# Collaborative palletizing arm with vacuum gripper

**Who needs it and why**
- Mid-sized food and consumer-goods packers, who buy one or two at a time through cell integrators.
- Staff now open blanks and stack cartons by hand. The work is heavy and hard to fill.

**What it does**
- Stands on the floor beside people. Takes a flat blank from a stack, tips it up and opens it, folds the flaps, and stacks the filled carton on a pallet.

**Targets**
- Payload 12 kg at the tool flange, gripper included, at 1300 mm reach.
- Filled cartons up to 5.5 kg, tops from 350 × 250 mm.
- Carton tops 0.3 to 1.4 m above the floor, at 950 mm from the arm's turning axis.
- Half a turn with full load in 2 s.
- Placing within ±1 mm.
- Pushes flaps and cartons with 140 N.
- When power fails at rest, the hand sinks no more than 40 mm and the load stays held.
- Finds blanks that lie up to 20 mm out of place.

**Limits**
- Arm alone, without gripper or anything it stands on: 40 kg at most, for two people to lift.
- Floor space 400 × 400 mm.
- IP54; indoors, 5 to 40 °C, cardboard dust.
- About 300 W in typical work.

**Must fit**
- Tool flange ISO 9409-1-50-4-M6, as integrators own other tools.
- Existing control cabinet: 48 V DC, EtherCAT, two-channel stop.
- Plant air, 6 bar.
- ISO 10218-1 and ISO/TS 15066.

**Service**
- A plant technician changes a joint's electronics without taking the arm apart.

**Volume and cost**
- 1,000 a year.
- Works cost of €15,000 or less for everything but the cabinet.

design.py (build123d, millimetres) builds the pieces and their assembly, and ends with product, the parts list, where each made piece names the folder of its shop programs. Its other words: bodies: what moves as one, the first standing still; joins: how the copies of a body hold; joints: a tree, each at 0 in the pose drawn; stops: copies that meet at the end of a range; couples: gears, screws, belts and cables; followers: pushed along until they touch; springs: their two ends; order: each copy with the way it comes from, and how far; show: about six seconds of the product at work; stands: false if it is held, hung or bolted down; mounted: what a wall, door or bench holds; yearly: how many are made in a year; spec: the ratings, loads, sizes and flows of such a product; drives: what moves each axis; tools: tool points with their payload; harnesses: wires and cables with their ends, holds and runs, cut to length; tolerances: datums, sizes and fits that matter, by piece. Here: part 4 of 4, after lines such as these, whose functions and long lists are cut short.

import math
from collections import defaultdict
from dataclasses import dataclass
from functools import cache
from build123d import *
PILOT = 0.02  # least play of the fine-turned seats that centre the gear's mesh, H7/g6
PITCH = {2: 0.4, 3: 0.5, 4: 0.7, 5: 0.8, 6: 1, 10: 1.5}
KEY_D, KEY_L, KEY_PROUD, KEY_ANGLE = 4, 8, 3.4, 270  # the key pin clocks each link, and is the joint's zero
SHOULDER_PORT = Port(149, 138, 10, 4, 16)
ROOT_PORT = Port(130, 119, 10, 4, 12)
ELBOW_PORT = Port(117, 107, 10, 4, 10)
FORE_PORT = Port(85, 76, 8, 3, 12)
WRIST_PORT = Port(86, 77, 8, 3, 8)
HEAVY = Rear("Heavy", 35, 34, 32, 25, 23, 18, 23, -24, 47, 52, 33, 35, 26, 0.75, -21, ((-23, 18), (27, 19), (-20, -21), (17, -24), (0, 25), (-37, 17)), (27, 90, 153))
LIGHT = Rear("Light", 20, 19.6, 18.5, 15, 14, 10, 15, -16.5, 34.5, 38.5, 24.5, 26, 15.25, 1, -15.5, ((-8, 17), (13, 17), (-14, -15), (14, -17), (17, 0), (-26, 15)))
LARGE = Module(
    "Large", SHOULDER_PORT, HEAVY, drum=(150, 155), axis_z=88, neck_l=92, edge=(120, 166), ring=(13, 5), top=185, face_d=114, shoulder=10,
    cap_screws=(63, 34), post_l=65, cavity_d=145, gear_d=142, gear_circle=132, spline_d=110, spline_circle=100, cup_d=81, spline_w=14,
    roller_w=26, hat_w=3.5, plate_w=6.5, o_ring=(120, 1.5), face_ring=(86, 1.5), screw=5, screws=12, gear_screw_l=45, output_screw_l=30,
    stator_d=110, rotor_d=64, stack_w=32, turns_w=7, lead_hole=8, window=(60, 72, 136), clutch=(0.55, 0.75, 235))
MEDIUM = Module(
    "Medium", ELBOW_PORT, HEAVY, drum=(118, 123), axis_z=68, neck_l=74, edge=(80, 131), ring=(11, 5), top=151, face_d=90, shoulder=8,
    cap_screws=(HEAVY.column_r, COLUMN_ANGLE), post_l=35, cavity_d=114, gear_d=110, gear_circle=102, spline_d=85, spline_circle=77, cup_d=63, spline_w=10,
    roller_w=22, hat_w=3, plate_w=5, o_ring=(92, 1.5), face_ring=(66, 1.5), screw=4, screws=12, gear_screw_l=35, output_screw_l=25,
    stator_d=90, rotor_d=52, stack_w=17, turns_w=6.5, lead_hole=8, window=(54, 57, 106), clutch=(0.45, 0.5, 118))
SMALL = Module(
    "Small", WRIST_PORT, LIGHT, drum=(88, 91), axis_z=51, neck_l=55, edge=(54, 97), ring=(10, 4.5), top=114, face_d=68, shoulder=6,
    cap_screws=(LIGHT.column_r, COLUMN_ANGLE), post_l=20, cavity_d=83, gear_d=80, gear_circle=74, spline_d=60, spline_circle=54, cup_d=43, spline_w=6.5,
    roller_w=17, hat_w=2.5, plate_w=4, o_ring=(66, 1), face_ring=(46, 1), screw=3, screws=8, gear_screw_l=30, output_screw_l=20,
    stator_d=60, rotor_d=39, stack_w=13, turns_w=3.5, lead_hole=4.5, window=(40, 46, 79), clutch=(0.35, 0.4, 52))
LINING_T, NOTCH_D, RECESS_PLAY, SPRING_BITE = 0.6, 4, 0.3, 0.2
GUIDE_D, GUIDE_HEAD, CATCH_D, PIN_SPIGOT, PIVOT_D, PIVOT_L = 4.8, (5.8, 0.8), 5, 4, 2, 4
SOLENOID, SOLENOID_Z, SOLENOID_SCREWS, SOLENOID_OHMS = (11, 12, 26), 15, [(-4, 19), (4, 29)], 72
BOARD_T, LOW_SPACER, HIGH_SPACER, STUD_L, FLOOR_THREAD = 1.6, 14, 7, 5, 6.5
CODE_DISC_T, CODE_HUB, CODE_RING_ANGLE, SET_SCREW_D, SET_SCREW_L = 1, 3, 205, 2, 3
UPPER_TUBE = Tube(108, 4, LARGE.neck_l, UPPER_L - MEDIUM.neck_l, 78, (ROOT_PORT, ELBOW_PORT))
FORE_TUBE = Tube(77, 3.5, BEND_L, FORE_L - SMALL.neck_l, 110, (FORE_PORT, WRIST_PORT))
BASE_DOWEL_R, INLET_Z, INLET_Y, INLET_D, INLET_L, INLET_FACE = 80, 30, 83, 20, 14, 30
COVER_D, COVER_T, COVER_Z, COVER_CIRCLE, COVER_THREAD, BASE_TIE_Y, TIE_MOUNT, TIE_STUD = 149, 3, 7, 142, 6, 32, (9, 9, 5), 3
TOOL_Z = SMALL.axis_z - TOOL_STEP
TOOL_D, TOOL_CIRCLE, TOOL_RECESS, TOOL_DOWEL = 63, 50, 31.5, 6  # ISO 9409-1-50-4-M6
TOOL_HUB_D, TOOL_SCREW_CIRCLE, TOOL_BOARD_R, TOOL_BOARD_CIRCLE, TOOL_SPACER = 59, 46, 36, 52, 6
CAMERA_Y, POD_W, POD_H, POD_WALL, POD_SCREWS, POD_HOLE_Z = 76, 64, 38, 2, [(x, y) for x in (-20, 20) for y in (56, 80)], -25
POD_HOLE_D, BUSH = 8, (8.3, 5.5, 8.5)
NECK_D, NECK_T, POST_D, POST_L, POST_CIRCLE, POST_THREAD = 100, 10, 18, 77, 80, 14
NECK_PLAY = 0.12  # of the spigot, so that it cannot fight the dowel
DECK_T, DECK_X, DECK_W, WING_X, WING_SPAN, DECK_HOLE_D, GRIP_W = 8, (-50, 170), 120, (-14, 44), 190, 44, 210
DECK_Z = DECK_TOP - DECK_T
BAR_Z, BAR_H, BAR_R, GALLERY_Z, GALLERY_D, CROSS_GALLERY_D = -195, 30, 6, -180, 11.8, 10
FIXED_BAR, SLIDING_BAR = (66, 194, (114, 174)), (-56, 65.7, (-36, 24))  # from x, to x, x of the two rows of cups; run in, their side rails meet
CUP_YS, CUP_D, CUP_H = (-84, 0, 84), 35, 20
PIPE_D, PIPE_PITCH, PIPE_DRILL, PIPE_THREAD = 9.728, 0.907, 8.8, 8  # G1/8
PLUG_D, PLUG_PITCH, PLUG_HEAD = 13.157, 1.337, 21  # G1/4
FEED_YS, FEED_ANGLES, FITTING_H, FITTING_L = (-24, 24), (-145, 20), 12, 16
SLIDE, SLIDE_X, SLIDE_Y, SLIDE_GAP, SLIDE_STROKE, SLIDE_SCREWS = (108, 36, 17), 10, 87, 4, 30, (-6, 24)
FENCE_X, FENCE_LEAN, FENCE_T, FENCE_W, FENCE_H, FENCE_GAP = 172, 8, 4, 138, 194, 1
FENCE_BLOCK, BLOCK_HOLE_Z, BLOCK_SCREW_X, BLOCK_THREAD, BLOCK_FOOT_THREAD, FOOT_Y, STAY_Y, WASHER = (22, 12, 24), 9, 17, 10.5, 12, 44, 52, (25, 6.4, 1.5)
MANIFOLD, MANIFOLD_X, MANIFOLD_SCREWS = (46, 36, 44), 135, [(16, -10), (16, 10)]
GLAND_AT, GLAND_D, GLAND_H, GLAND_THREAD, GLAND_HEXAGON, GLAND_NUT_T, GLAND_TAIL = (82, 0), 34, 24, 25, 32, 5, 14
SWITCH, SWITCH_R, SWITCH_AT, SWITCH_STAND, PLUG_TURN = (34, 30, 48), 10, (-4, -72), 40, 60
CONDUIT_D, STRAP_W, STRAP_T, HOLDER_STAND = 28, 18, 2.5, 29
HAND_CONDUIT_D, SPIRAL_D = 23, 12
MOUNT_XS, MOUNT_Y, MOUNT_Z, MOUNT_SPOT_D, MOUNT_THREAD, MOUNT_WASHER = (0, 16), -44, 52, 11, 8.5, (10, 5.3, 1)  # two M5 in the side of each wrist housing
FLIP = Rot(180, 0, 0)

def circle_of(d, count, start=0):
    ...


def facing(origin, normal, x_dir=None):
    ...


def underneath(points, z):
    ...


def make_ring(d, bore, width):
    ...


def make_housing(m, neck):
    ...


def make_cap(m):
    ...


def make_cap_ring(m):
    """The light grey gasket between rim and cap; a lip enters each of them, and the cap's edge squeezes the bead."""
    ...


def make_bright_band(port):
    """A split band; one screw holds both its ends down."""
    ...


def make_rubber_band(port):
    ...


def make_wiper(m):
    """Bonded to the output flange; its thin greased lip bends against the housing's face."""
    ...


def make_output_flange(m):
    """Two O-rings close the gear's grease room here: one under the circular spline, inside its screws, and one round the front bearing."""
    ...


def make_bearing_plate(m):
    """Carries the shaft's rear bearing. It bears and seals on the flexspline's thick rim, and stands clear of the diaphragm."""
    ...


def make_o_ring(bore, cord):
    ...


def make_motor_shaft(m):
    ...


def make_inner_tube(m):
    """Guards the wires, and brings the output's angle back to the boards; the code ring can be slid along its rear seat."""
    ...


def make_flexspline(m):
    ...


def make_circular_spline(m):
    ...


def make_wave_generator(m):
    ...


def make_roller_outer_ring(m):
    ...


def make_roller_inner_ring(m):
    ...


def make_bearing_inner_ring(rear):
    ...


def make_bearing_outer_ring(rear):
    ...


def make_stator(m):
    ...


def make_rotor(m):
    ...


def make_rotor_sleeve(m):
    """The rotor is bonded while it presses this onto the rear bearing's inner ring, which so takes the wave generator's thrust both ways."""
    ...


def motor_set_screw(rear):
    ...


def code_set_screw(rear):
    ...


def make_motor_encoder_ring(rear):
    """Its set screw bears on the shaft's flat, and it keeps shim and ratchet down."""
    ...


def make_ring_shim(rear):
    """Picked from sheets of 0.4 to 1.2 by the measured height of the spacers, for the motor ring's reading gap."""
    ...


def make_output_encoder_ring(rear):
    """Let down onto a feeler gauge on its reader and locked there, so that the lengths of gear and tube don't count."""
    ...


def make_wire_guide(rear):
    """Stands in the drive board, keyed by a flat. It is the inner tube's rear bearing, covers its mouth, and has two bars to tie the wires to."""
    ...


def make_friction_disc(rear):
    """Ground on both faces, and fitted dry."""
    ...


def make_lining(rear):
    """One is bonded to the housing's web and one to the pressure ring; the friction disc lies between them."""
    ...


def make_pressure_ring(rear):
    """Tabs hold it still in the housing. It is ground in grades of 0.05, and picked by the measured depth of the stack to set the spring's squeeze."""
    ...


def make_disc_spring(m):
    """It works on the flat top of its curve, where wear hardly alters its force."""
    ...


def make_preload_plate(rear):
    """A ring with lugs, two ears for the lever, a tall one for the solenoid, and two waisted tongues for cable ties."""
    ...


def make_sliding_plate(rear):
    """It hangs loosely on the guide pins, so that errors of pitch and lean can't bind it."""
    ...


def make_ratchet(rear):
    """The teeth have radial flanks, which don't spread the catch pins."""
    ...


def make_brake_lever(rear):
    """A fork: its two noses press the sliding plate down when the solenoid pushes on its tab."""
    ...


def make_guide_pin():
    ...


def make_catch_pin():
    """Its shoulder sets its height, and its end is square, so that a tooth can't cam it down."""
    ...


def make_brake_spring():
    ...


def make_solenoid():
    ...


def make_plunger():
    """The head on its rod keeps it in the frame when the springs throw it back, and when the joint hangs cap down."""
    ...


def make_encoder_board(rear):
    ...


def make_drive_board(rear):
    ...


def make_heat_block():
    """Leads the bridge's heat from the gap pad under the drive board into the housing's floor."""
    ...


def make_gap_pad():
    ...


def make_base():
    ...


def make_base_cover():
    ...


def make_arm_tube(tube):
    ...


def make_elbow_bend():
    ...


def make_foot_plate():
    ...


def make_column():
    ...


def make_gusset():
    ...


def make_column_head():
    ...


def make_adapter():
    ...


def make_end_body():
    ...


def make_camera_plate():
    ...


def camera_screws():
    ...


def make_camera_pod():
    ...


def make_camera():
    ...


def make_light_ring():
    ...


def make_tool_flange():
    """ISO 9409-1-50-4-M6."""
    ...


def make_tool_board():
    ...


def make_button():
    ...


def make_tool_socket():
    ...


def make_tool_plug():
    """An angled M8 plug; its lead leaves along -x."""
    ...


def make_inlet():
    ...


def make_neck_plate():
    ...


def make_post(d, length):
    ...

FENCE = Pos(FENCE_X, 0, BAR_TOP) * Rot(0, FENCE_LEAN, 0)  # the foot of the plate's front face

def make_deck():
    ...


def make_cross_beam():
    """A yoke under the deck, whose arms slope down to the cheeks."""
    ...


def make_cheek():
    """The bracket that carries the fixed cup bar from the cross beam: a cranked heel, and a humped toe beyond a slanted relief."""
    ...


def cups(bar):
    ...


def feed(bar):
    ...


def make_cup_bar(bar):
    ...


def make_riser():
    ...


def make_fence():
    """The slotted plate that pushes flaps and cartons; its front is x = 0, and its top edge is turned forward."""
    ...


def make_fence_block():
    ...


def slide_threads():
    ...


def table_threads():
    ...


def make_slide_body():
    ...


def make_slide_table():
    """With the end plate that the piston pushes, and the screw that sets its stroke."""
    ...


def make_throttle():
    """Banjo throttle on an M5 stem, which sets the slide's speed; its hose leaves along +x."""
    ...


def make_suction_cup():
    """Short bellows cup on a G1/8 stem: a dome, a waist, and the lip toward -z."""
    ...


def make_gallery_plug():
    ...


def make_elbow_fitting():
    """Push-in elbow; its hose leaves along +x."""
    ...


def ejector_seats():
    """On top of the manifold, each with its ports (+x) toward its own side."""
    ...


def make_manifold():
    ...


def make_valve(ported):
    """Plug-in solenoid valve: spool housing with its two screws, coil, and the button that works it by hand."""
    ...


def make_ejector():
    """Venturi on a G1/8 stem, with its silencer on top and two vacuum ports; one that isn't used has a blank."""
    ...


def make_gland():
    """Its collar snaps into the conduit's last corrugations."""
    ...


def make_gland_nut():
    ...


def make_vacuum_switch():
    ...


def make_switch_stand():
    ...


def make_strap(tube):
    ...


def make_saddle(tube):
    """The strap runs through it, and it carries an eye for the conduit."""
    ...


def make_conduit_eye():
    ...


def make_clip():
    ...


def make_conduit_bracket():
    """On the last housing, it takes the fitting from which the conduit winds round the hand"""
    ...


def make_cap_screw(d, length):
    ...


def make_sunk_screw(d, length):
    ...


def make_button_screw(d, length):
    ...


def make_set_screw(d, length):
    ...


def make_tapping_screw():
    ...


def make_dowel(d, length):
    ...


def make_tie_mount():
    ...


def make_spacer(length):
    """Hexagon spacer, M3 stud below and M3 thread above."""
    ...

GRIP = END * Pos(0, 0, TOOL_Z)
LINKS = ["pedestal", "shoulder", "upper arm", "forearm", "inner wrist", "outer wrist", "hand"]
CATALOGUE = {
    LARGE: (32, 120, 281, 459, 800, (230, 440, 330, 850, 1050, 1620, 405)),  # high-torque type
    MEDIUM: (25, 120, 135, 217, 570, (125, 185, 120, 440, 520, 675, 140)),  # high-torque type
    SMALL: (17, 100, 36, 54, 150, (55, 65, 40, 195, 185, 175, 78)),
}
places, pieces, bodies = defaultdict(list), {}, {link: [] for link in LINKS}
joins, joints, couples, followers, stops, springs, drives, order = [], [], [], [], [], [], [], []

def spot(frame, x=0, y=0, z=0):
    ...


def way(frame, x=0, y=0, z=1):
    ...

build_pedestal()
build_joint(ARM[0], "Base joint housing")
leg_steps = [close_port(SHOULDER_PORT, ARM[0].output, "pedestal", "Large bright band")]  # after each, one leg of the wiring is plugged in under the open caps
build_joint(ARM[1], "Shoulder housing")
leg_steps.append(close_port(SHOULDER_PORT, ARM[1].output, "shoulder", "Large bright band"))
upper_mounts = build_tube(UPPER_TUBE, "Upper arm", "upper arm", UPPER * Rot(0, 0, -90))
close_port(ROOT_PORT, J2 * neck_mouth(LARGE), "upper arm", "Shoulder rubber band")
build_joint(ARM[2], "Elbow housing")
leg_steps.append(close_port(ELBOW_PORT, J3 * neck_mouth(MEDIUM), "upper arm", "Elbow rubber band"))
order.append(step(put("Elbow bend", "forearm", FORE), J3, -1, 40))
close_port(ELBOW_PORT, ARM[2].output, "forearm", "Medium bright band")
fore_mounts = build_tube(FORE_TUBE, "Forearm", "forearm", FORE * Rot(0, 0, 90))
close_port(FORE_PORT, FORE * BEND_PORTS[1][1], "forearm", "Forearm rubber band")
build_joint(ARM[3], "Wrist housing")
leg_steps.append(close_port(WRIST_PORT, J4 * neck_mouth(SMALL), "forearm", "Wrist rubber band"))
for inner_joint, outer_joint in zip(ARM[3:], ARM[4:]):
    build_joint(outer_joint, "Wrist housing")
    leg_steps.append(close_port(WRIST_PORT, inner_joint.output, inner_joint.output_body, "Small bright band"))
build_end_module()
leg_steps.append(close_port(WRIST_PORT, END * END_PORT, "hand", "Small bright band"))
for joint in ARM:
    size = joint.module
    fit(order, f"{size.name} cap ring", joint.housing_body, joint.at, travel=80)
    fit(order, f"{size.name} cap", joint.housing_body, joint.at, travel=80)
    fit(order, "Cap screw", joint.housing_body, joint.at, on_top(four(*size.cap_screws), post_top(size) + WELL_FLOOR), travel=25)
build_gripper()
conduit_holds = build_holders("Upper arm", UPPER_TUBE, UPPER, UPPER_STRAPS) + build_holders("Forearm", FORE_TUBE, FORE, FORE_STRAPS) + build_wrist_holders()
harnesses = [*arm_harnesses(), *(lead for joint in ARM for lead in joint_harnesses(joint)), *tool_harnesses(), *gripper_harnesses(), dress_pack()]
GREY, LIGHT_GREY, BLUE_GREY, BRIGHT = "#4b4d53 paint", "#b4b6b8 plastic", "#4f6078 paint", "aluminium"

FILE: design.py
ALUMINIUM, CASTING, STEEL, STAINLESS = "aluminium 6061-T6", "aluminium A356", "mild steel S235", "stainless steel 304"  # the foundry ages its castings to T6


def made(material, finish, *names, **more):
    pieces.update({name: {"folder": name.lower().replace(" ", "_"), "material": material, "finish": finish, **more} for name in names})


def bought(name, what, material, finish, grams, threads=(), **more):
    pieces[name] = {"bought": what, "material": material, "finish": finish, "grams": grams, "threads": list(threads), **more}


def threads(mouths, d, length, male=False, pitch=None):
    return [{"male": male, "d": d, "pitch": pitch or PITCH[d], "from": spot(mouth), "to": spot(mouth, z=-length)} for mouth in mouths]


def spacer(name, length):
    bought(name, f"hexagon spacer M3 x {length}, male-female", "brass", "brass", round(0.3 + 0.15 * length, 1),
           threads([Pos()], 3, STUD_L, True) + threads([Pos(0, 0, length)], 3, min(length - 0.8, 7)))


made(CASTING, GREY, "Base joint housing", "Shoulder housing", "Elbow housing", "Wrist housing", "Elbow bend", "Upper arm tube", "Forearm tube")
made(CASTING, BRIGHT, "Base")
made(STEEL, "black paint", "Conduit bracket")
made(ALUMINIUM, BRIGHT, "Heat block", "Adapter", "Base cover", "End body", "Camera plate",
     "Tool flange", "Neck plate", "Neck post", "Deck", "Cross beam", "Cheek", "Riser", "Fence block")
made(STEEL, BLUE_GREY, "Foot plate", "Column", "Gusset", "Column head")
made("rubber NBR", "black rubber", "Shoulder rubber band", "Elbow rubber band", "Forearm rubber band", "Wrist rubber band")
made("alloy steel 42CrMo4", "blackened steel", "Guide pin", "Catch pin")
made("spring steel", "steel", "Brake spring")
made("PC-ABS", "#4b4d53 plastic", "Camera pod")
made("acrylic", "#cfe3dc plastic", "Light ring")
made("FR4", "green plastic", "Tool board", "Elbow drive board", "Wrist 3 drive board")
made(ALUMINIUM, "#1e2026 paint", "Fixed cup bar", "Sliding cup bar")
made("aluminium 5052-H32", "#7f9ab2 paint", "Fence")

for size, (gear_size, ratio, _, _, watts, grams) in CATALOGUE.items():
    made(ALUMINIUM, BRIGHT, f"{size.name} output flange", f"{size.name} bearing plate", f"{size.name} inner tube", f"{size.name} rotor sleeve")
    made("alloy steel 42CrMo4", "blackened steel", f"{size.name} motor shaft")
    made("PC-ABS", "#4b4d53 plastic", f"{size.name} cap")
    made("silicone", LIGHT_GREY, f"{size.name} cap ring")
    made("rubber NBR", "black rubber", f"{size.name} wiper")
    made(STAINLESS, "stainless steel", f"{size.name} bright band", flexible=True)
    gear = f"strain wave reducer, hat type with crossed roller bearing, size {gear_size}, {ratio}:1" + ", high-torque type" * (size is not SMALL)
    motor = f"frameless brushless servo motor {size.stator_d} x {size.stack_w}, 48 V {watts} W"
    for part, mass in zip(("flexspline", "circular spline", "wave generator", "roller outer ring"), grams):
        bought(f"{size.name} {part}", gear, "steel", "steel", mass)
    bought(f"{size.name} roller inner ring", gear, "steel", "steel", grams[4],
           threads(underneath(circle_of(size.spline_circle, size.screws), size.roller_z), size.screw, 2.5 * size.screw))
    bought(f"{size.name} stator", motor, "steel", "copper", grams[5])
    bought(f"{size.name} rotor", motor, "steel", "blackened steel", grams[6])
    (spring_t, squeeze, newtons), room = size.clutch, size.rear.spring_room
    bought(f"{size.name} disc spring", f"disc spring {2 * size.rear.disc_r - 0.5} x {2 * size.rear.pin_r + 6} x {spring_t}, {room + squeeze:g} high free, {newtons} N at {room:g}",
           "spring steel", "blackened steel", round(size.rear.disc_r * size.clutch[0] / 7, 1), flexible=True)
    spacer(f"{size.name} cap post", size.post_l)
    pieces[f"{size.name} O-ring"] = {"bought": "ORING {}x{}".format(*size.o_ring)}
    pieces[f"{size.name} face O-ring"] = {"bought": "ORING {}x{}".format(*size.face_ring)}
    pieces[f"{size.name} gear screw"] = {"bought": f"ISO4762 M{size.screw}x{size.gear_screw_l}"}
    pieces[f"{size.name} output screw"] = {"bought": f"ISO4762 M{size.screw}x{size.output_screw_l}"}

for kit, bearing, mass in ((HEAVY, "sealed ball bearing 6807-2RS, 35 x 47 x 7", 28), (LIGHT, "sealed ball bearing 6804-2RS, 20 x 32 x 7", 18)):
    made("steel DC01", "zinc steel", f"{kit.name} preload plate", f"{kit.name} brake lever")
    made("spring steel", "blackened steel", f"{kit.name} sliding plate", f"{kit.name} ratchet")
    made("spring steel", "steel", f"{kit.name} friction disc")
    made(STAINLESS, "stainless steel", f"{kit.name} pressure ring", f"{kit.name} ring shim")
    made("acetal (POM)", "white plastic", f"{kit.name} wire guide")
    made("FR4", "green plastic", f"{kit.name} encoder board", f"{kit.name} drive board")
    bought(f"{kit.name} bearing inner ring", bearing, "steel", "steel", mass * 0.4)
    bought(f"{kit.name} bearing outer ring", bearing, "steel", "steel", mass * 0.6)
    pieces[f"{kit.name} seat O-ring"] = {"bought": "ORING {}x{}".format(*kit.seat_ring)}
    bought(f"{kit.name} lining", f"clutch facing {2 * kit.disc_r - RECESS_PLAY:g} x {2 * kit.rim_r:g} x {LINING_T}, resin-bonded friction material, ground, dry friction 0.3 to 0.45",
           "phenolic", "#6b4226 plastic", round(kit.disc_r / 35, 1))
    for name, bore, set_screw in (("motor", kit.tail, motor_set_screw(kit)), ("output", kit.ring_seat, code_set_screw(kit))):
        bought(f"{kit.name} {name} encoder ring", f"magnetic nonius code ring on a hub, bore {bore}", "steel", "blackened steel", round(kit.track_r ** 2 / 32),
               threads([set_screw], SET_SCREW_D, SET_SCREW_L))

spacer("Low spacer", LOW_SPACER)
spacer("High spacer", HIGH_SPACER)
spacer("Tool board spacer", TOOL_SPACER)
bought("Tie mount", "cable tie mount with M3 stud", "PA6", "white plastic", 0.6, threads([Pos()], 3, TIE_STUD, True))
PUSH_SOLENOID = f"push solenoid with captive plunger, {SOLENOID_OHMS} ohm: 4 N over 2 mm on a pulse of 48 V, held on 2 W"
bought("Solenoid", PUSH_SOLENOID, "steel", "zinc steel", 18, threads([facing((-SOLENOID[0] / 2, y, z), (-1, 0, 0)) for y, z in SOLENOID_SCREWS], 2, 3.5))
bought("Plunger", PUSH_SOLENOID, "steel", "steel", 4)
bought("Gap pad", "silicone thermal pad, 5 W/mK, insulating", "silicone", "#8fa3b8 plastic", 1.5)
bought("Inlet", "M23 hybrid panel receptacle, 2 power contacts of 30 A, 6 signal contacts and a coax", "brass", "chrome", 60, threads([Pos()], INLET_D, INLET_L, True, 1.5))
bought("Button", "sealed push button 8 mm, 24 V 0.1 A", "brass", "#74787c plastic", 3, threads([Pos()], 8, 6, True, 0.75))
bought("Tool socket", "M8 panel socket, 24 V 1.5 A", "brass", "chrome", 5, threads([Pos()], 8, 6, True, 0.75))
bought("Camera", "colour camera 5 MP with ring lamp and GMSL coax link, 24 V 3 W", "aluminium", "black plastic", 70, threads(underneath([(x, y - CAMERA_Y) for x, y in camera_screws()], 0), 3, 6))
AIR_SLIDE = f"guided pneumatic slide cylinder, bore 12, stroke {SLIDE_STROKE}, 6 bar"
bought("Slide body", AIR_SLIDE, "aluminium", BRIGHT, 200, threads(slide_threads(), 5, 9))
bought("Slide table", AIR_SLIDE, "aluminium", BRIGHT, 200, threads(table_threads(), 5, 12))
bought("Throttle", "banjo throttle M5 for hose 4", "plastic", "white plastic", 5, threads([Pos()], 5, 4, True))
bought("Suction cup", f"short bellows suction cup {CUP_D} with G1/8 stem", "polyurethane", "#b5d22c plastic", 11, threads([FLIP], PIPE_D, 6, True, PIPE_PITCH))
bought("Gallery plug", "screw plug G1/4 with seal", "aluminium", BRIGHT, 5, threads([Pos()], PLUG_D, 6, True, PLUG_PITCH))
bought("Elbow fitting", "push-in elbow G1/8 for hose 6", "brass", "chrome", 14, threads([Pos()], PIPE_D, 6, True, PIPE_PITCH))
VALVE_TERMINAL = "valve terminal with two 5/2 and two normally open 3/2 plug-in valves, 24 V 3 W"  # the 3/2 valves feed the ejectors, which so hold the carton without current
bought("Valve manifold", VALVE_TERMINAL, "aluminium", "#25272b paint", 130, threads(underneath(MANIFOLD_SCREWS, 0), 5, 10) + threads(ejector_seats(), PIPE_D, PIPE_THREAD, pitch=PIPE_PITCH))
for name in ("Slide valve", "Ejector valve"):
    bought(name, VALVE_TERMINAL, "plastic", "#25272b plastic", 35)
bought("Ejector", "vacuum ejector G1/8 with silencer, nozzle 1.0", "plastic", "#25272b plastic", 22, threads([Pos()], PIPE_D, 6, True, PIPE_PITCH))
bought("Conduit gland", f"straight fitting M{GLAND_THREAD} x 1.5 for corrugated conduit {HAND_CONDUIT_D}", "PA6", "black plastic", 16, threads([Pos()], GLAND_THREAD, DECK_T + GLAND_NUT_T + 1, True, 1.5))
bought("Gland nut", f"lock nut M{GLAND_THREAD} x 1.5", "PA6", "black plastic", 3, threads([FLIP], GLAND_THREAD, GLAND_NUT_T, pitch=1.5))
bought("Vacuum switch", "vacuum switch with display, 24 V", "plastic", "#2a6cb0 plastic", 50, threads([FLIP], 6, 10))
bought("Switch stand", f"hexagon spacer M6 x {SWITCH_STAND}, male-male", "steel", "zinc steel", 30, threads([Pos(), Pos(0, 0, SWITCH_STAND) * FLIP], 6, 7, True))
bought("Cable bush", f"rubber cable grommet, bore {BUSH[1]}, for a hole of {POD_HOLE_D}", "rubber", "black rubber", 0.4)
bought("Tool plug", "angled M8 plug", "plastic", "#2f7d4f plastic", 6)
bought("Fence washer", "mudguard washer 6.4 x 25 x 1.5", "stainless steel", "stainless steel", 3)
bought("Mount washer", "washer 5.3 x 10 x 1", "stainless steel", "stainless steel", 0.4)
bought("Cable clip", f"P-clip {SPIRAL_D} for an M5 screw", "PA6", "black plastic", 1.5)
for name in ("Upper arm", "Forearm"):
    bought(f"{name} strap", f"hook-and-loop strap {STRAP_W} wide, for the {name.lower()}", "fabric", "black rubber", 12, flexible=True)
for name in ("Upper arm saddle", "Forearm saddle", "Conduit eye"):
    bought(name, f"conduit holder {CONDUIT_D} with saddle", "PA6", "black plastic", 10)
# Screws in metal are set with medium thread locker, and pipe threads with sealant
for name, standard in {
        "Port screw M3": "ISO10642 M3x8", "Port screw M4": "ISO10642 M4x10", "Band screw": "ISO7380 M3x4", "Cap screw": "ISO4762 M3x8", "Board screw": "ISO4762 M3x6",
        "Solenoid screw": "ISO4762 M2x4", "Pivot pin": "ISO2338 2x4", "Dowel": "ISO2338 6x12", "Adapter screw": "ISO4762 M10x25",
        "Base bolt": "ISO4762 M10x35", "Flange screw": "ISO4762 M4x12", "Pod screw": "TAPPING 2.9x9.5", "Screw M5x16": "ISO4762 M5x16", "Screw M5x20": "ISO4762 M5x20",
        "Screw M5x25": "ISO4762 M5x25", "Screw M5x40": "ISO4762 M5x40", "Screw M5x65": "ISO4762 M5x65", "Screw M6x16": "ISO4762 M6x16", "Screw M6x20": "ISO4762 M6x20", "Fence foot screw": "ISO7380 M6x12",
        "Bracket screw": "ISO7380 M5x10", "Clip screw": "ISO7380 M5x12",
        "Fence screw": "ISO7380 M6x14", "Key pin": f"ISO2338 {KEY_D}x{KEY_L}", "Set screw": f"ISO4026 M{SET_SCREW_D}x{SET_SCREW_L}", "Heat block screw": "ISO4762 M3x25"}.items():
    pieces[name] = {"bought": standard}


# ISO 9409-1 places the dowel from the centring diameter, and the gripper's plate is held to the same
tolerances = {name: {"general": "ISO 2768-mK", "datums": [[0, TOOL_CIRCLE / 2, z], [0, seat / 2, z + 3]],
                     "features": [{"at": [TOOL_CIRCLE / 2, 0, z + depth], "position": 0.02}]}
              for name, z, seat, depth in (("Tool flange", TOOL_Z, TOOL_RECESS, 3), ("Neck plate", 0, TOOL_RECESS - NECK_PLAY, -3))}
# The large gears and their bearing plates slide into their seats
tolerances |= {name: {"general": "ISO 2768-mK", "features": [{"at": [0, d / 2, LARGE.seat_z - LARGE.plate_w / 2], "size": band}]}
               for name, d, band in (("Base joint housing", LARGE.gear_d, "H7"), ("Shoulder housing", LARGE.gear_d, "H7"), ("Large bearing plate", LARGE.gear_d - PILOT, "h7"))}

if __name__ == "__main__":
    assembly = Compound(children=[
        *[at * make_foot_plate() for at in places["Foot plate"]],  # Foot plate
        *[at * make_column() for at in places["Column"]],  # Column
        *[at * make_gusset() for at in places["Gusset"]],  # Gusset
        *[at * make_column_head() for at in places["Column head"]],  # Column head
        *[at * make_adapter() for at in places["Adapter"]],  # Adapter
        *[at * make_base() for at in places["Base"]],  # Base
        *[at * make_base_cover() for at in places["Base cover"]],  # Base cover
        *[at * make_tie_mount() for at in places["Tie mount"]],  # Tie mount
        *[at * make_inlet() for at in places["Inlet"]],  # Inlet
        *[at * make_housing(LARGE, SHOULDER_PORT) for at in places["Base joint housing"]],  # Base joint housing
        *[at * make_housing(LARGE, ROOT_PORT) for at in places["Shoulder housing"]],  # Shoulder housing
        *[at * make_housing(MEDIUM, ELBOW_PORT) for at in places["Elbow housing"]],  # Elbow housing
        *[at * make_housing(SMALL, WRIST_PORT) for at in places["Wrist housing"]],  # Wrist housing
        *[at * make_arm_tube(UPPER_TUBE) for at in places["Upper arm tube"]],  # Upper arm tube
        *[at * make_elbow_bend() for at in places["Elbow bend"]],  # Elbow bend
        *[at * make_arm_tube(FORE_TUBE) for at in places["Forearm tube"]],  # Forearm tube
        *[at * make_rubber_band(ROOT_PORT) for at in places["Shoulder rubber band"]],  # Shoulder rubber band
        *[at * make_rubber_band(ELBOW_PORT) for at in places["Elbow rubber band"]],  # Elbow rubber band
        *[at * make_rubber_band(FORE_PORT) for at in places["Forearm rubber band"]],  # Forearm rubber band
        *[at * make_rubber_band(WRIST_PORT) for at in places["Wrist rubber band"]],  # Wrist rubber band
        *[at * make_cap(LARGE) for at in places["Large cap"]],  # Large cap
        *[at * make_cap_ring(LARGE) for at in places["Large cap ring"]],  # Large cap ring
        *[at * make_wiper(LARGE) for at in places["Large wiper"]],  # Large wiper
        *[at * make_output_flange(LARGE) for at in places["Large output flange"]],  # Large output flange
        *[at * make_inner_tube(LARGE) for at in places["Large inner tube"]],  # Large inner tube
        *[at * make_bearing_plate(LARGE) for at in places["Large bearing plate"]],  # Large bearing plate
        *[at * make_motor_shaft(LARGE) for at in places["Large motor shaft"]],  # Large motor shaft
        *[at * make_flexspline(LARGE) for at in places["Large flexspline"]],  # Large flexspline
        *[at * make_circular_spline(LARGE) for at in places["Large circular spline"]],  # Large circular spline
        *[at * make_wave_generator(LARGE) for at in places["Large wave generator"]],  # Large wave generator
        *[at * make_roller_outer_ring(LARGE) for at in places["Large roller outer ring"]],  # Large roller outer ring
        *[at * make_roller_inner_ring(LARGE) for at in places["Large roller inner ring"]],  # Large roller inner ring
        *[at * make_stator(LARGE) for at in places["Large stator"]],  # Large stator
        *[at * make_rotor(LARGE) for at in places["Large rotor"]],  # Large rotor
        *[at * make_rotor_sleeve(LARGE) for at in places["Large rotor sleeve"]],  # Large rotor sleeve
        *[at * make_bright_band(LARGE.port) for at in places["Large bright band"]],  # Large bright band
        *[at * make_o_ring(*LARGE.o_ring) for at in places["Large O-ring"]],  # Large O-ring
        *[at * make_o_ring(*LARGE.face_ring) for at in places["Large face O-ring"]],  # Large face O-ring
        *[at * make_spacer(LARGE.post_l) for at in places["Large cap post"]],  # Large cap post
        *[at * make_cap_screw(LARGE.screw, LARGE.gear_screw_l) for at in places["Large gear screw"]],  # Large gear screw
        *[at * make_cap_screw(LARGE.screw, LARGE.output_screw_l) for at in places["Large output screw"]],  # Large output screw
        *[at * make_cap(MEDIUM) for at in places["Medium cap"]],  # Medium cap
        *[at * make_cap_ring(MEDIUM) for at in places["Medium cap ring"]],  # Medium cap ring
        *[at * make_wiper(MEDIUM) for at in places["Medium wiper"]],  # Medium wiper
        *[at * make_output_flange(MEDIUM) for at in places["Medium output flange"]],  # Medium output flange
        *[at * make_inner_tube(MEDIUM) for at in places["Medium inner tube"]],  # Medium inner tube
        *[at * make_bearing_plate(MEDIUM) for at in places["Medium bearing plate"]],  # Medium bearing plate
        *[at * make_motor_shaft(MEDIUM) for at in places["Medium motor shaft"]],  # Medium motor shaft
        *[at * make_flexspline(MEDIUM) for at in places["Medium flexspline"]],  # Medium flexspline
        *[at * make_circular_spline(MEDIUM) for at in places["Medium circular spline"]],  # Medium circular spline
        *[at * make_wave_generator(MEDIUM) for at in places["Medium wave generator"]],  # Medium wave generator
        *[at * make_roller_outer_ring(MEDIUM) for at in places["Medium roller outer ring"]],  # Medium roller outer ring
        *[at * make_roller_inner_ring(MEDIUM) for at in places["Medium roller inner ring"]],  # Medium roller inner ring
        *[at * make_stator(MEDIUM) for at in places["Medium stator"]],  # Medium stator
        *[at * make_rotor(MEDIUM) for at in places["Medium rotor"]],  # Medium rotor
        *[at * make_rotor_sleeve(MEDIUM) for at in places["Medium rotor sleeve"]],  # Medium rotor sleeve
        *[at * make_bright_band(MEDIUM.port) for at in places["Medium bright band"]],  # Medium bright band
        *[at * make_o_ring(*MEDIUM.o_ring) for at in places["Medium O-ring"]],  # Medium O-ring
        *[at * make_o_ring(*MEDIUM.face_ring) for at in places["Medium face O-ring"]],  # Medium face O-ring
        *[at * make_spacer(MEDIUM.post_l) for at in places["Medium cap post"]],  # Medium cap post
        *[at * make_cap_screw(MEDIUM.screw, MEDIUM.gear_screw_l) for at in places["Medium gear screw"]],  # Medium gear screw
        *[at * make_cap_screw(MEDIUM.screw, MEDIUM.output_screw_l) for at in places["Medium output screw"]],  # Medium output screw
        *[at * make_cap(SMALL) for at in places["Small cap"]],  # Small cap
        *[at * make_cap_ring(SMALL) for at in places["Small cap ring"]],  # Small cap ring
        *[at * make_wiper(SMALL) for at in places["Small wiper"]],  # Small wiper
        *[at * make_output_flange(SMALL) for at in places["Small output flange"]],  # Small output flange
        *[at * make_inner_tube(SMALL) for at in places["Small inner tube"]],  # Small inner tube
        *[at * make_bearing_plate(SMALL) for at in places["Small bearing plate"]],  # Small bearing plate
        *[at * make_motor_shaft(SMALL) for at in places["Small motor shaft"]],  # Small motor shaft
        *[at * make_flexspline(SMALL) for at in places["Small flexspline"]],  # Small flexspline
        *[at * make_circular_spline(SMALL) for at in places["Small circular spline"]],  # Small circular spline
        *[at * make_wave_generator(SMALL) for at in places["Small wave generator"]],  # Small wave generator

        *[at * make_roller_outer_ring(SMALL) for at in places["Small roller outer ring"]],  # Small roller outer ring
        *[at * make_roller_inner_ring(SMALL) for at in places["Small roller inner ring"]],  # Small roller inner ring
        *[at * make_stator(SMALL) for at in places["Small stator"]],  # Small stator
        *[at * make_rotor(SMALL) for at in places["Small rotor"]],  # Small rotor
        *[at * make_rotor_sleeve(SMALL) for at in places["Small rotor sleeve"]],  # Small rotor sleeve
        *[at * make_bright_band(SMALL.port) for at in places["Small bright band"]],  # Small bright band
        *[at * make_o_ring(*SMALL.o_ring) for at in places["Small O-ring"]],  # Small O-ring
        *[at * make_o_ring(*SMALL.face_ring) for at in places["Small face O-ring"]],  # Small face O-ring
        *[at * make_spacer(SMALL.post_l) for at in places["Small cap post"]],  # Small cap post
        *[at * make_cap_screw(SMALL.screw, SMALL.gear_screw_l) for at in places["Small gear screw"]],  # Small gear screw
        *[at * make_cap_screw(SMALL.screw, SMALL.output_screw_l) for at in places["Small output screw"]],  # Small output screw
        *[at * make_bearing_inner_ring(HEAVY) for at in places["Heavy bearing inner ring"]],  # Heavy bearing inner ring
        *[at * make_bearing_outer_ring(HEAVY) for at in places["Heavy bearing outer ring"]],  # Heavy bearing outer ring
        *[at * make_o_ring(*HEAVY.seat_ring) for at in places["Heavy seat O-ring"]],  # Heavy seat O-ring
        *[at * make_friction_disc(HEAVY) for at in places["Heavy friction disc"]],  # Heavy friction disc
        *[at * make_lining(HEAVY) for at in places["Heavy lining"]],  # Heavy lining
        *[at * make_pressure_ring(HEAVY) for at in places["Heavy pressure ring"]],  # Heavy pressure ring
        *[at * make_disc_spring(LARGE) for at in places["Large disc spring"]],  # Large disc spring
        *[at * make_disc_spring(MEDIUM) for at in places["Medium disc spring"]],  # Medium disc spring
        *[at * make_preload_plate(HEAVY) for at in places["Heavy preload plate"]],  # Heavy preload plate
        *[at * make_sliding_plate(HEAVY) for at in places["Heavy sliding plate"]],  # Heavy sliding plate
        *[at * make_ratchet(HEAVY) for at in places["Heavy ratchet"]],  # Heavy ratchet
        *[at * make_ring_shim(HEAVY) for at in places["Heavy ring shim"]],  # Heavy ring shim
        *[at * make_brake_lever(HEAVY) for at in places["Heavy brake lever"]],  # Heavy brake lever
        *[at * make_motor_encoder_ring(HEAVY) for at in places["Heavy motor encoder ring"]],  # Heavy motor encoder ring
        *[at * make_output_encoder_ring(HEAVY) for at in places["Heavy output encoder ring"]],  # Heavy output encoder ring
        *[at * make_encoder_board(HEAVY) for at in places["Heavy encoder board"]],  # Heavy encoder board
        *[at * make_wire_guide(HEAVY) for at in places["Heavy wire guide"]],  # Heavy wire guide
        *[at * make_drive_board(HEAVY) for at in places["Heavy drive board"]],  # Heavy drive board
        *[at * make_drive_board(HEAVY) for at in places["Elbow drive board"]],  # Elbow drive board
        *[at * make_bearing_inner_ring(LIGHT) for at in places["Light bearing inner ring"]],  # Light bearing inner ring
        *[at * make_bearing_outer_ring(LIGHT) for at in places["Light bearing outer ring"]],  # Light bearing outer ring
        *[at * make_o_ring(*LIGHT.seat_ring) for at in places["Light seat O-ring"]],  # Light seat O-ring
        *[at * make_friction_disc(LIGHT) for at in places["Light friction disc"]],  # Light friction disc
        *[at * make_lining(LIGHT) for at in places["Light lining"]],  # Light lining
        *[at * make_pressure_ring(LIGHT) for at in places["Light pressure ring"]],  # Light pressure ring
        *[at * make_disc_spring(SMALL) for at in places["Small disc spring"]],  # Small disc spring
        *[at * make_preload_plate(LIGHT) for at in places["Light preload plate"]],  # Light preload plate
        *[at * make_sliding_plate(LIGHT) for at in places["Light sliding plate"]],  # Light sliding plate
        *[at * make_ratchet(LIGHT) for at in places["Light ratchet"]],  # Light ratchet
        *[at * make_ring_shim(LIGHT) for at in places["Light ring shim"]],  # Light ring shim
        *[at * make_brake_lever(LIGHT) for at in places["Light brake lever"]],  # Light brake lever
        *[at * make_motor_encoder_ring(LIGHT) for at in places["Light motor encoder ring"]],  # Light motor encoder ring
        *[at * make_output_encoder_ring(LIGHT) for at in places["Light output encoder ring"]],  # Light output encoder ring
        *[at * make_encoder_board(LIGHT) for at in places["Light encoder board"]],  # Light encoder board
        *[at * make_wire_guide(LIGHT) for at in places["Light wire guide"]],  # Light wire guide
        *[at * make_drive_board(LIGHT) for at in places["Light drive board"]],  # Light drive board
        *[at * make_drive_board(LIGHT) for at in places["Wrist 3 drive board"]],  # Wrist 3 drive board
        *[at * make_heat_block() for at in places["Heat block"]],  # Heat block
        *[at * make_gap_pad() for at in places["Gap pad"]],  # Gap pad
        *[at * make_guide_pin() for at in places["Guide pin"]],  # Guide pin
        *[at * make_catch_pin() for at in places["Catch pin"]],  # Catch pin
        *[at * make_brake_spring() for at in places["Brake spring"]],  # Brake spring
        *[at * make_solenoid() for at in places["Solenoid"]],  # Solenoid
        *[at * make_plunger() for at in places["Plunger"]],  # Plunger
        *[at * make_end_body() for at in places["End body"]],  # End body
        *[at * make_camera_plate() for at in places["Camera plate"]],  # Camera plate
        *[at * make_camera_pod() for at in places["Camera pod"]],  # Camera pod
        *[at * make_camera() for at in places["Camera"]],  # Camera
        *[at * make_light_ring() for at in places["Light ring"]],  # Light ring
        *[at * make_tool_flange() for at in places["Tool flange"]],  # Tool flange
        *[at * make_tool_board() for at in places["Tool board"]],  # Tool board
        *[at * make_button() for at in places["Button"]],  # Button
        *[at * make_tool_socket() for at in places["Tool socket"]],  # Tool socket
        *[at * make_tool_plug() for at in places["Tool plug"]],  # Tool plug
        *[at * make_neck_plate() for at in places["Neck plate"]],  # Neck plate
        *[at * make_deck() for at in places["Deck"]],  # Deck
        *[at * make_cross_beam() for at in places["Cross beam"]],  # Cross beam
        *[at * make_cheek() for at in places["Cheek"]],  # Cheek
        *[at * make_riser() for at in places["Riser"]],  # Riser
        *[at * make_fence() for at in places["Fence"]],  # Fence
        *[at * make_slide_body() for at in places["Slide body"]],  # Slide body
        *[at * make_slide_table() for at in places["Slide table"]],  # Slide table
        *[at * make_suction_cup() for at in places["Suction cup"]],  # Suction cup
        *[at * make_gallery_plug() for at in places["Gallery plug"]],  # Gallery plug
        *[at * make_elbow_fitting() for at in places["Elbow fitting"]],  # Elbow fitting
        *[at * make_manifold() for at in places["Valve manifold"]],  # Valve manifold
        *[at * make_valve(True) for at in places["Slide valve"]],  # Slide valve
        *[at * make_valve(False) for at in places["Ejector valve"]],  # Ejector valve
        *[at * make_ejector() for at in places["Ejector"]],  # Ejector
        *[at * make_throttle() for at in places["Throttle"]],  # Throttle
        *[at * make_gland() for at in places["Conduit gland"]],  # Conduit gland
        *[at * make_gland_nut() for at in places["Gland nut"]],  # Gland nut
        *[at * make_vacuum_switch() for at in places["Vacuum switch"]],  # Vacuum switch
        *[at * make_switch_stand() for at in places["Switch stand"]],  # Switch stand
        *[at * make_post(POST_D, POST_L) for at in places["Neck post"]],  # Neck post
        *[at * make_fence_block() for at in places["Fence block"]],  # Fence block
        *[at * make_cup_bar(FIXED_BAR) for at in places["Fixed cup bar"]],  # Fixed cup bar
        *[at * make_cup_bar(SLIDING_BAR) for at in places["Sliding cup bar"]],  # Sliding cup bar
        *[at * make_strap(UPPER_TUBE) for at in places["Upper arm strap"]],  # Upper arm strap
        *[at * make_saddle(UPPER_TUBE) for at in places["Upper arm saddle"]],  # Upper arm saddle
        *[at * make_strap(FORE_TUBE) for at in places["Forearm strap"]],  # Forearm strap
        *[at * make_saddle(FORE_TUBE) for at in places["Forearm saddle"]],  # Forearm saddle
        *[at * make_conduit_eye() for at in places["Conduit eye"]],  # Conduit eye
        *[at * make_conduit_bracket() for at in places["Conduit bracket"]],  # Conduit bracket
        *[at * make_clip() for at in places["Cable clip"]],  # Cable clip
        *[at * make_ring(*MOUNT_WASHER) for at in places["Mount washer"]],  # Mount washer
        *[at * make_button_screw(5, 10) for at in places["Bracket screw"]],  # Bracket screw
        *[at * make_button_screw(5, 12) for at in places["Clip screw"]],  # Clip screw
        *[at * make_spacer(LOW_SPACER) for at in places["Low spacer"]],  # Low spacer
        *[at * make_spacer(HIGH_SPACER) for at in places["High spacer"]],  # High spacer
        *[at * make_spacer(TOOL_SPACER) for at in places["Tool board spacer"]],  # Tool board spacer
        *[at * make_dowel(KEY_D, KEY_L) for at in places["Key pin"]],  # Key pin
        *[at * make_dowel(PIVOT_D, PIVOT_L) for at in places["Pivot pin"]],  # Pivot pin
        *[at * make_dowel(6, 12) for at in places["Dowel"]],  # Dowel
        *[at * make_sunk_screw(3, 8) for at in places["Port screw M3"]],  # Port screw M3
        *[at * make_sunk_screw(4, 10) for at in places["Port screw M4"]],  # Port screw M4
        *[at * make_button_screw(3, 4) for at in places["Band screw"]],  # Band screw
        *[at * make_button_screw(6, 14) for at in places["Fence screw"]],  # Fence screw
        *[at * make_button_screw(6, 12) for at in places["Fence foot screw"]],  # Fence foot screw
        *[at * make_ring(*WASHER) for at in places["Fence washer"]],  # Fence washer
        *[at * make_ring(*BUSH) for at in places["Cable bush"]],  # Cable bush
        *[at * make_tapping_screw() for at in places["Pod screw"]],  # Pod screw
        *[at * make_cap_screw(3, 8) for at in places["Cap screw"]],  # Cap screw
        *[at * make_cap_screw(3, 6) for at in places["Board screw"]],  # Board screw
        *[at * make_cap_screw(2, 4) for at in places["Solenoid screw"]],  # Solenoid screw
        *[at * make_cap_screw(3, 25) for at in places["Heat block screw"]],  # Heat block screw
        *[at * make_set_screw(SET_SCREW_D, SET_SCREW_L) for at in places["Set screw"]],  # Set screw
        *[at * make_cap_screw(10, 25) for at in places["Adapter screw"]],  # Adapter screw
        *[at * make_cap_screw(10, 35) for at in places["Base bolt"]],  # Base bolt
        *[at * make_cap_screw(4, 12) for at in places["Flange screw"]],  # Flange screw
        *[at * make_cap_screw(5, 16) for at in places["Screw M5x16"]],  # Screw M5x16
        *[at * make_cap_screw(5, 20) for at in places["Screw M5x20"]],  # Screw M5x20
        *[at * make_cap_screw(5, 25) for at in places["Screw M5x25"]],  # Screw M5x25
        *[at * make_cap_screw(5, 40) for at in places["Screw M5x40"]],  # Screw M5x40
        *[at * make_cap_screw(5, 65) for at in places["Screw M5x65"]],  # Screw M5x65
        *[at * make_cap_screw(6, 16) for at in places["Screw M6x16"]],  # Screw M6x16
        *[at * make_cap_screw(6, 20) for at in places["Screw M6x20"]],  # Screw M6x20
    ])

product = {
    "name": "Collaborative palletizing robot arm, 12 kg at 1300 mm, with carton gripper",
    "yearly": 1000,
    "pieces": pieces,
    "bodies": bodies,
    "joins": joins,
    "joints": sorted(joints, key=lambda joint: joint["moves"] not in LINKS) + [
        {"name": "cup slide", "type": "slide", "on": "hand", "moves": "sliding bar", "at": spot(GRIP, SLIDE_X, 0, DECK_Z - SLIDE[2]),
         "axis": way(GRIP, -1, 0, 0), "range": [0, SLIDE_STROKE]}],
    "couples": couples,
    "followers": followers,
    "stops": stops + [{"joint": "cup slide", "at": end, "between": ["Slide table-1", "Slide body-1"]} for end in (0, SLIDE_STROKE)],
    "springs": springs,
    "drives": drives + [{"joint": "cup slide", "by": ["Slide body-1", "Slide table-1"], "rated": 100, "peak": 135, "speed": 200}],  # both slides together
    "tools": [{"on": "Tool flange-1", "at": spot(GRIP), "payload_kg": 12}],
    "harnesses": harnesses,
    "tolerances": tolerances,
    "order": order,
    "stands": False,
    "mounted": ["Foot plate-1"],
    "show": [
        {"move": {"shoulder": -41, "elbow": -19, "wrist 1": -60}, "seconds": 1.2},
        {"move": {"cup slide": SLIDE_STROKE}, "seconds": 0.4},
        {"move": {"shoulder": -5, "elbow": 25, "wrist 1": 11, "wrist 2": 25}, "seconds": 1.2},
        {"move": {"base": -110, "wrist 2": 0, "wrist 3": 90}, "seconds": 1.6},
        {"move": {"shoulder": -55, "elbow": 35, "wrist 1": -29}, "seconds": 1.2},
        {"move": {"base": 0, "shoulder": 0, "elbow": 0, "wrist 1": 0, "wrist 3": 0, "cup slide": 0}, "seconds": 1.8}],
    # 33 kg of arm; 37 kg of pedestal and 5 kg of gripper are estimates
    "spec": {"grams": 75000, "volts": 48, "watts": 300, "ip": 54, "mates": [["Tool flange-1", "PCD 50"]],
             "loads": [{"on": "Tool flange-1", "newtons": 118, "way": [0, 0, -1], "at": spot(GRIP)},
                       {"on": "Fence-1", "newtons": 140, "way": way(GRIP, -1, 0, 0), "at": spot(GRIP * FENCE, 0, 0, FENCE_H)}],
             # Vacuum: the 0.8 bar lie below the air's pressure, not above it
             "flows": [{"of": "air", "bar": 0.8, "in": spot(GRIP, *cups(bar)[-1], BAR_Z), "out": spot(GRIP * feed(bar), FITTING_L - 2, 0, FITTING_H), "bore": 3}
                       for bar in (FIXED_BAR, SLIDING_BAR)]},
}
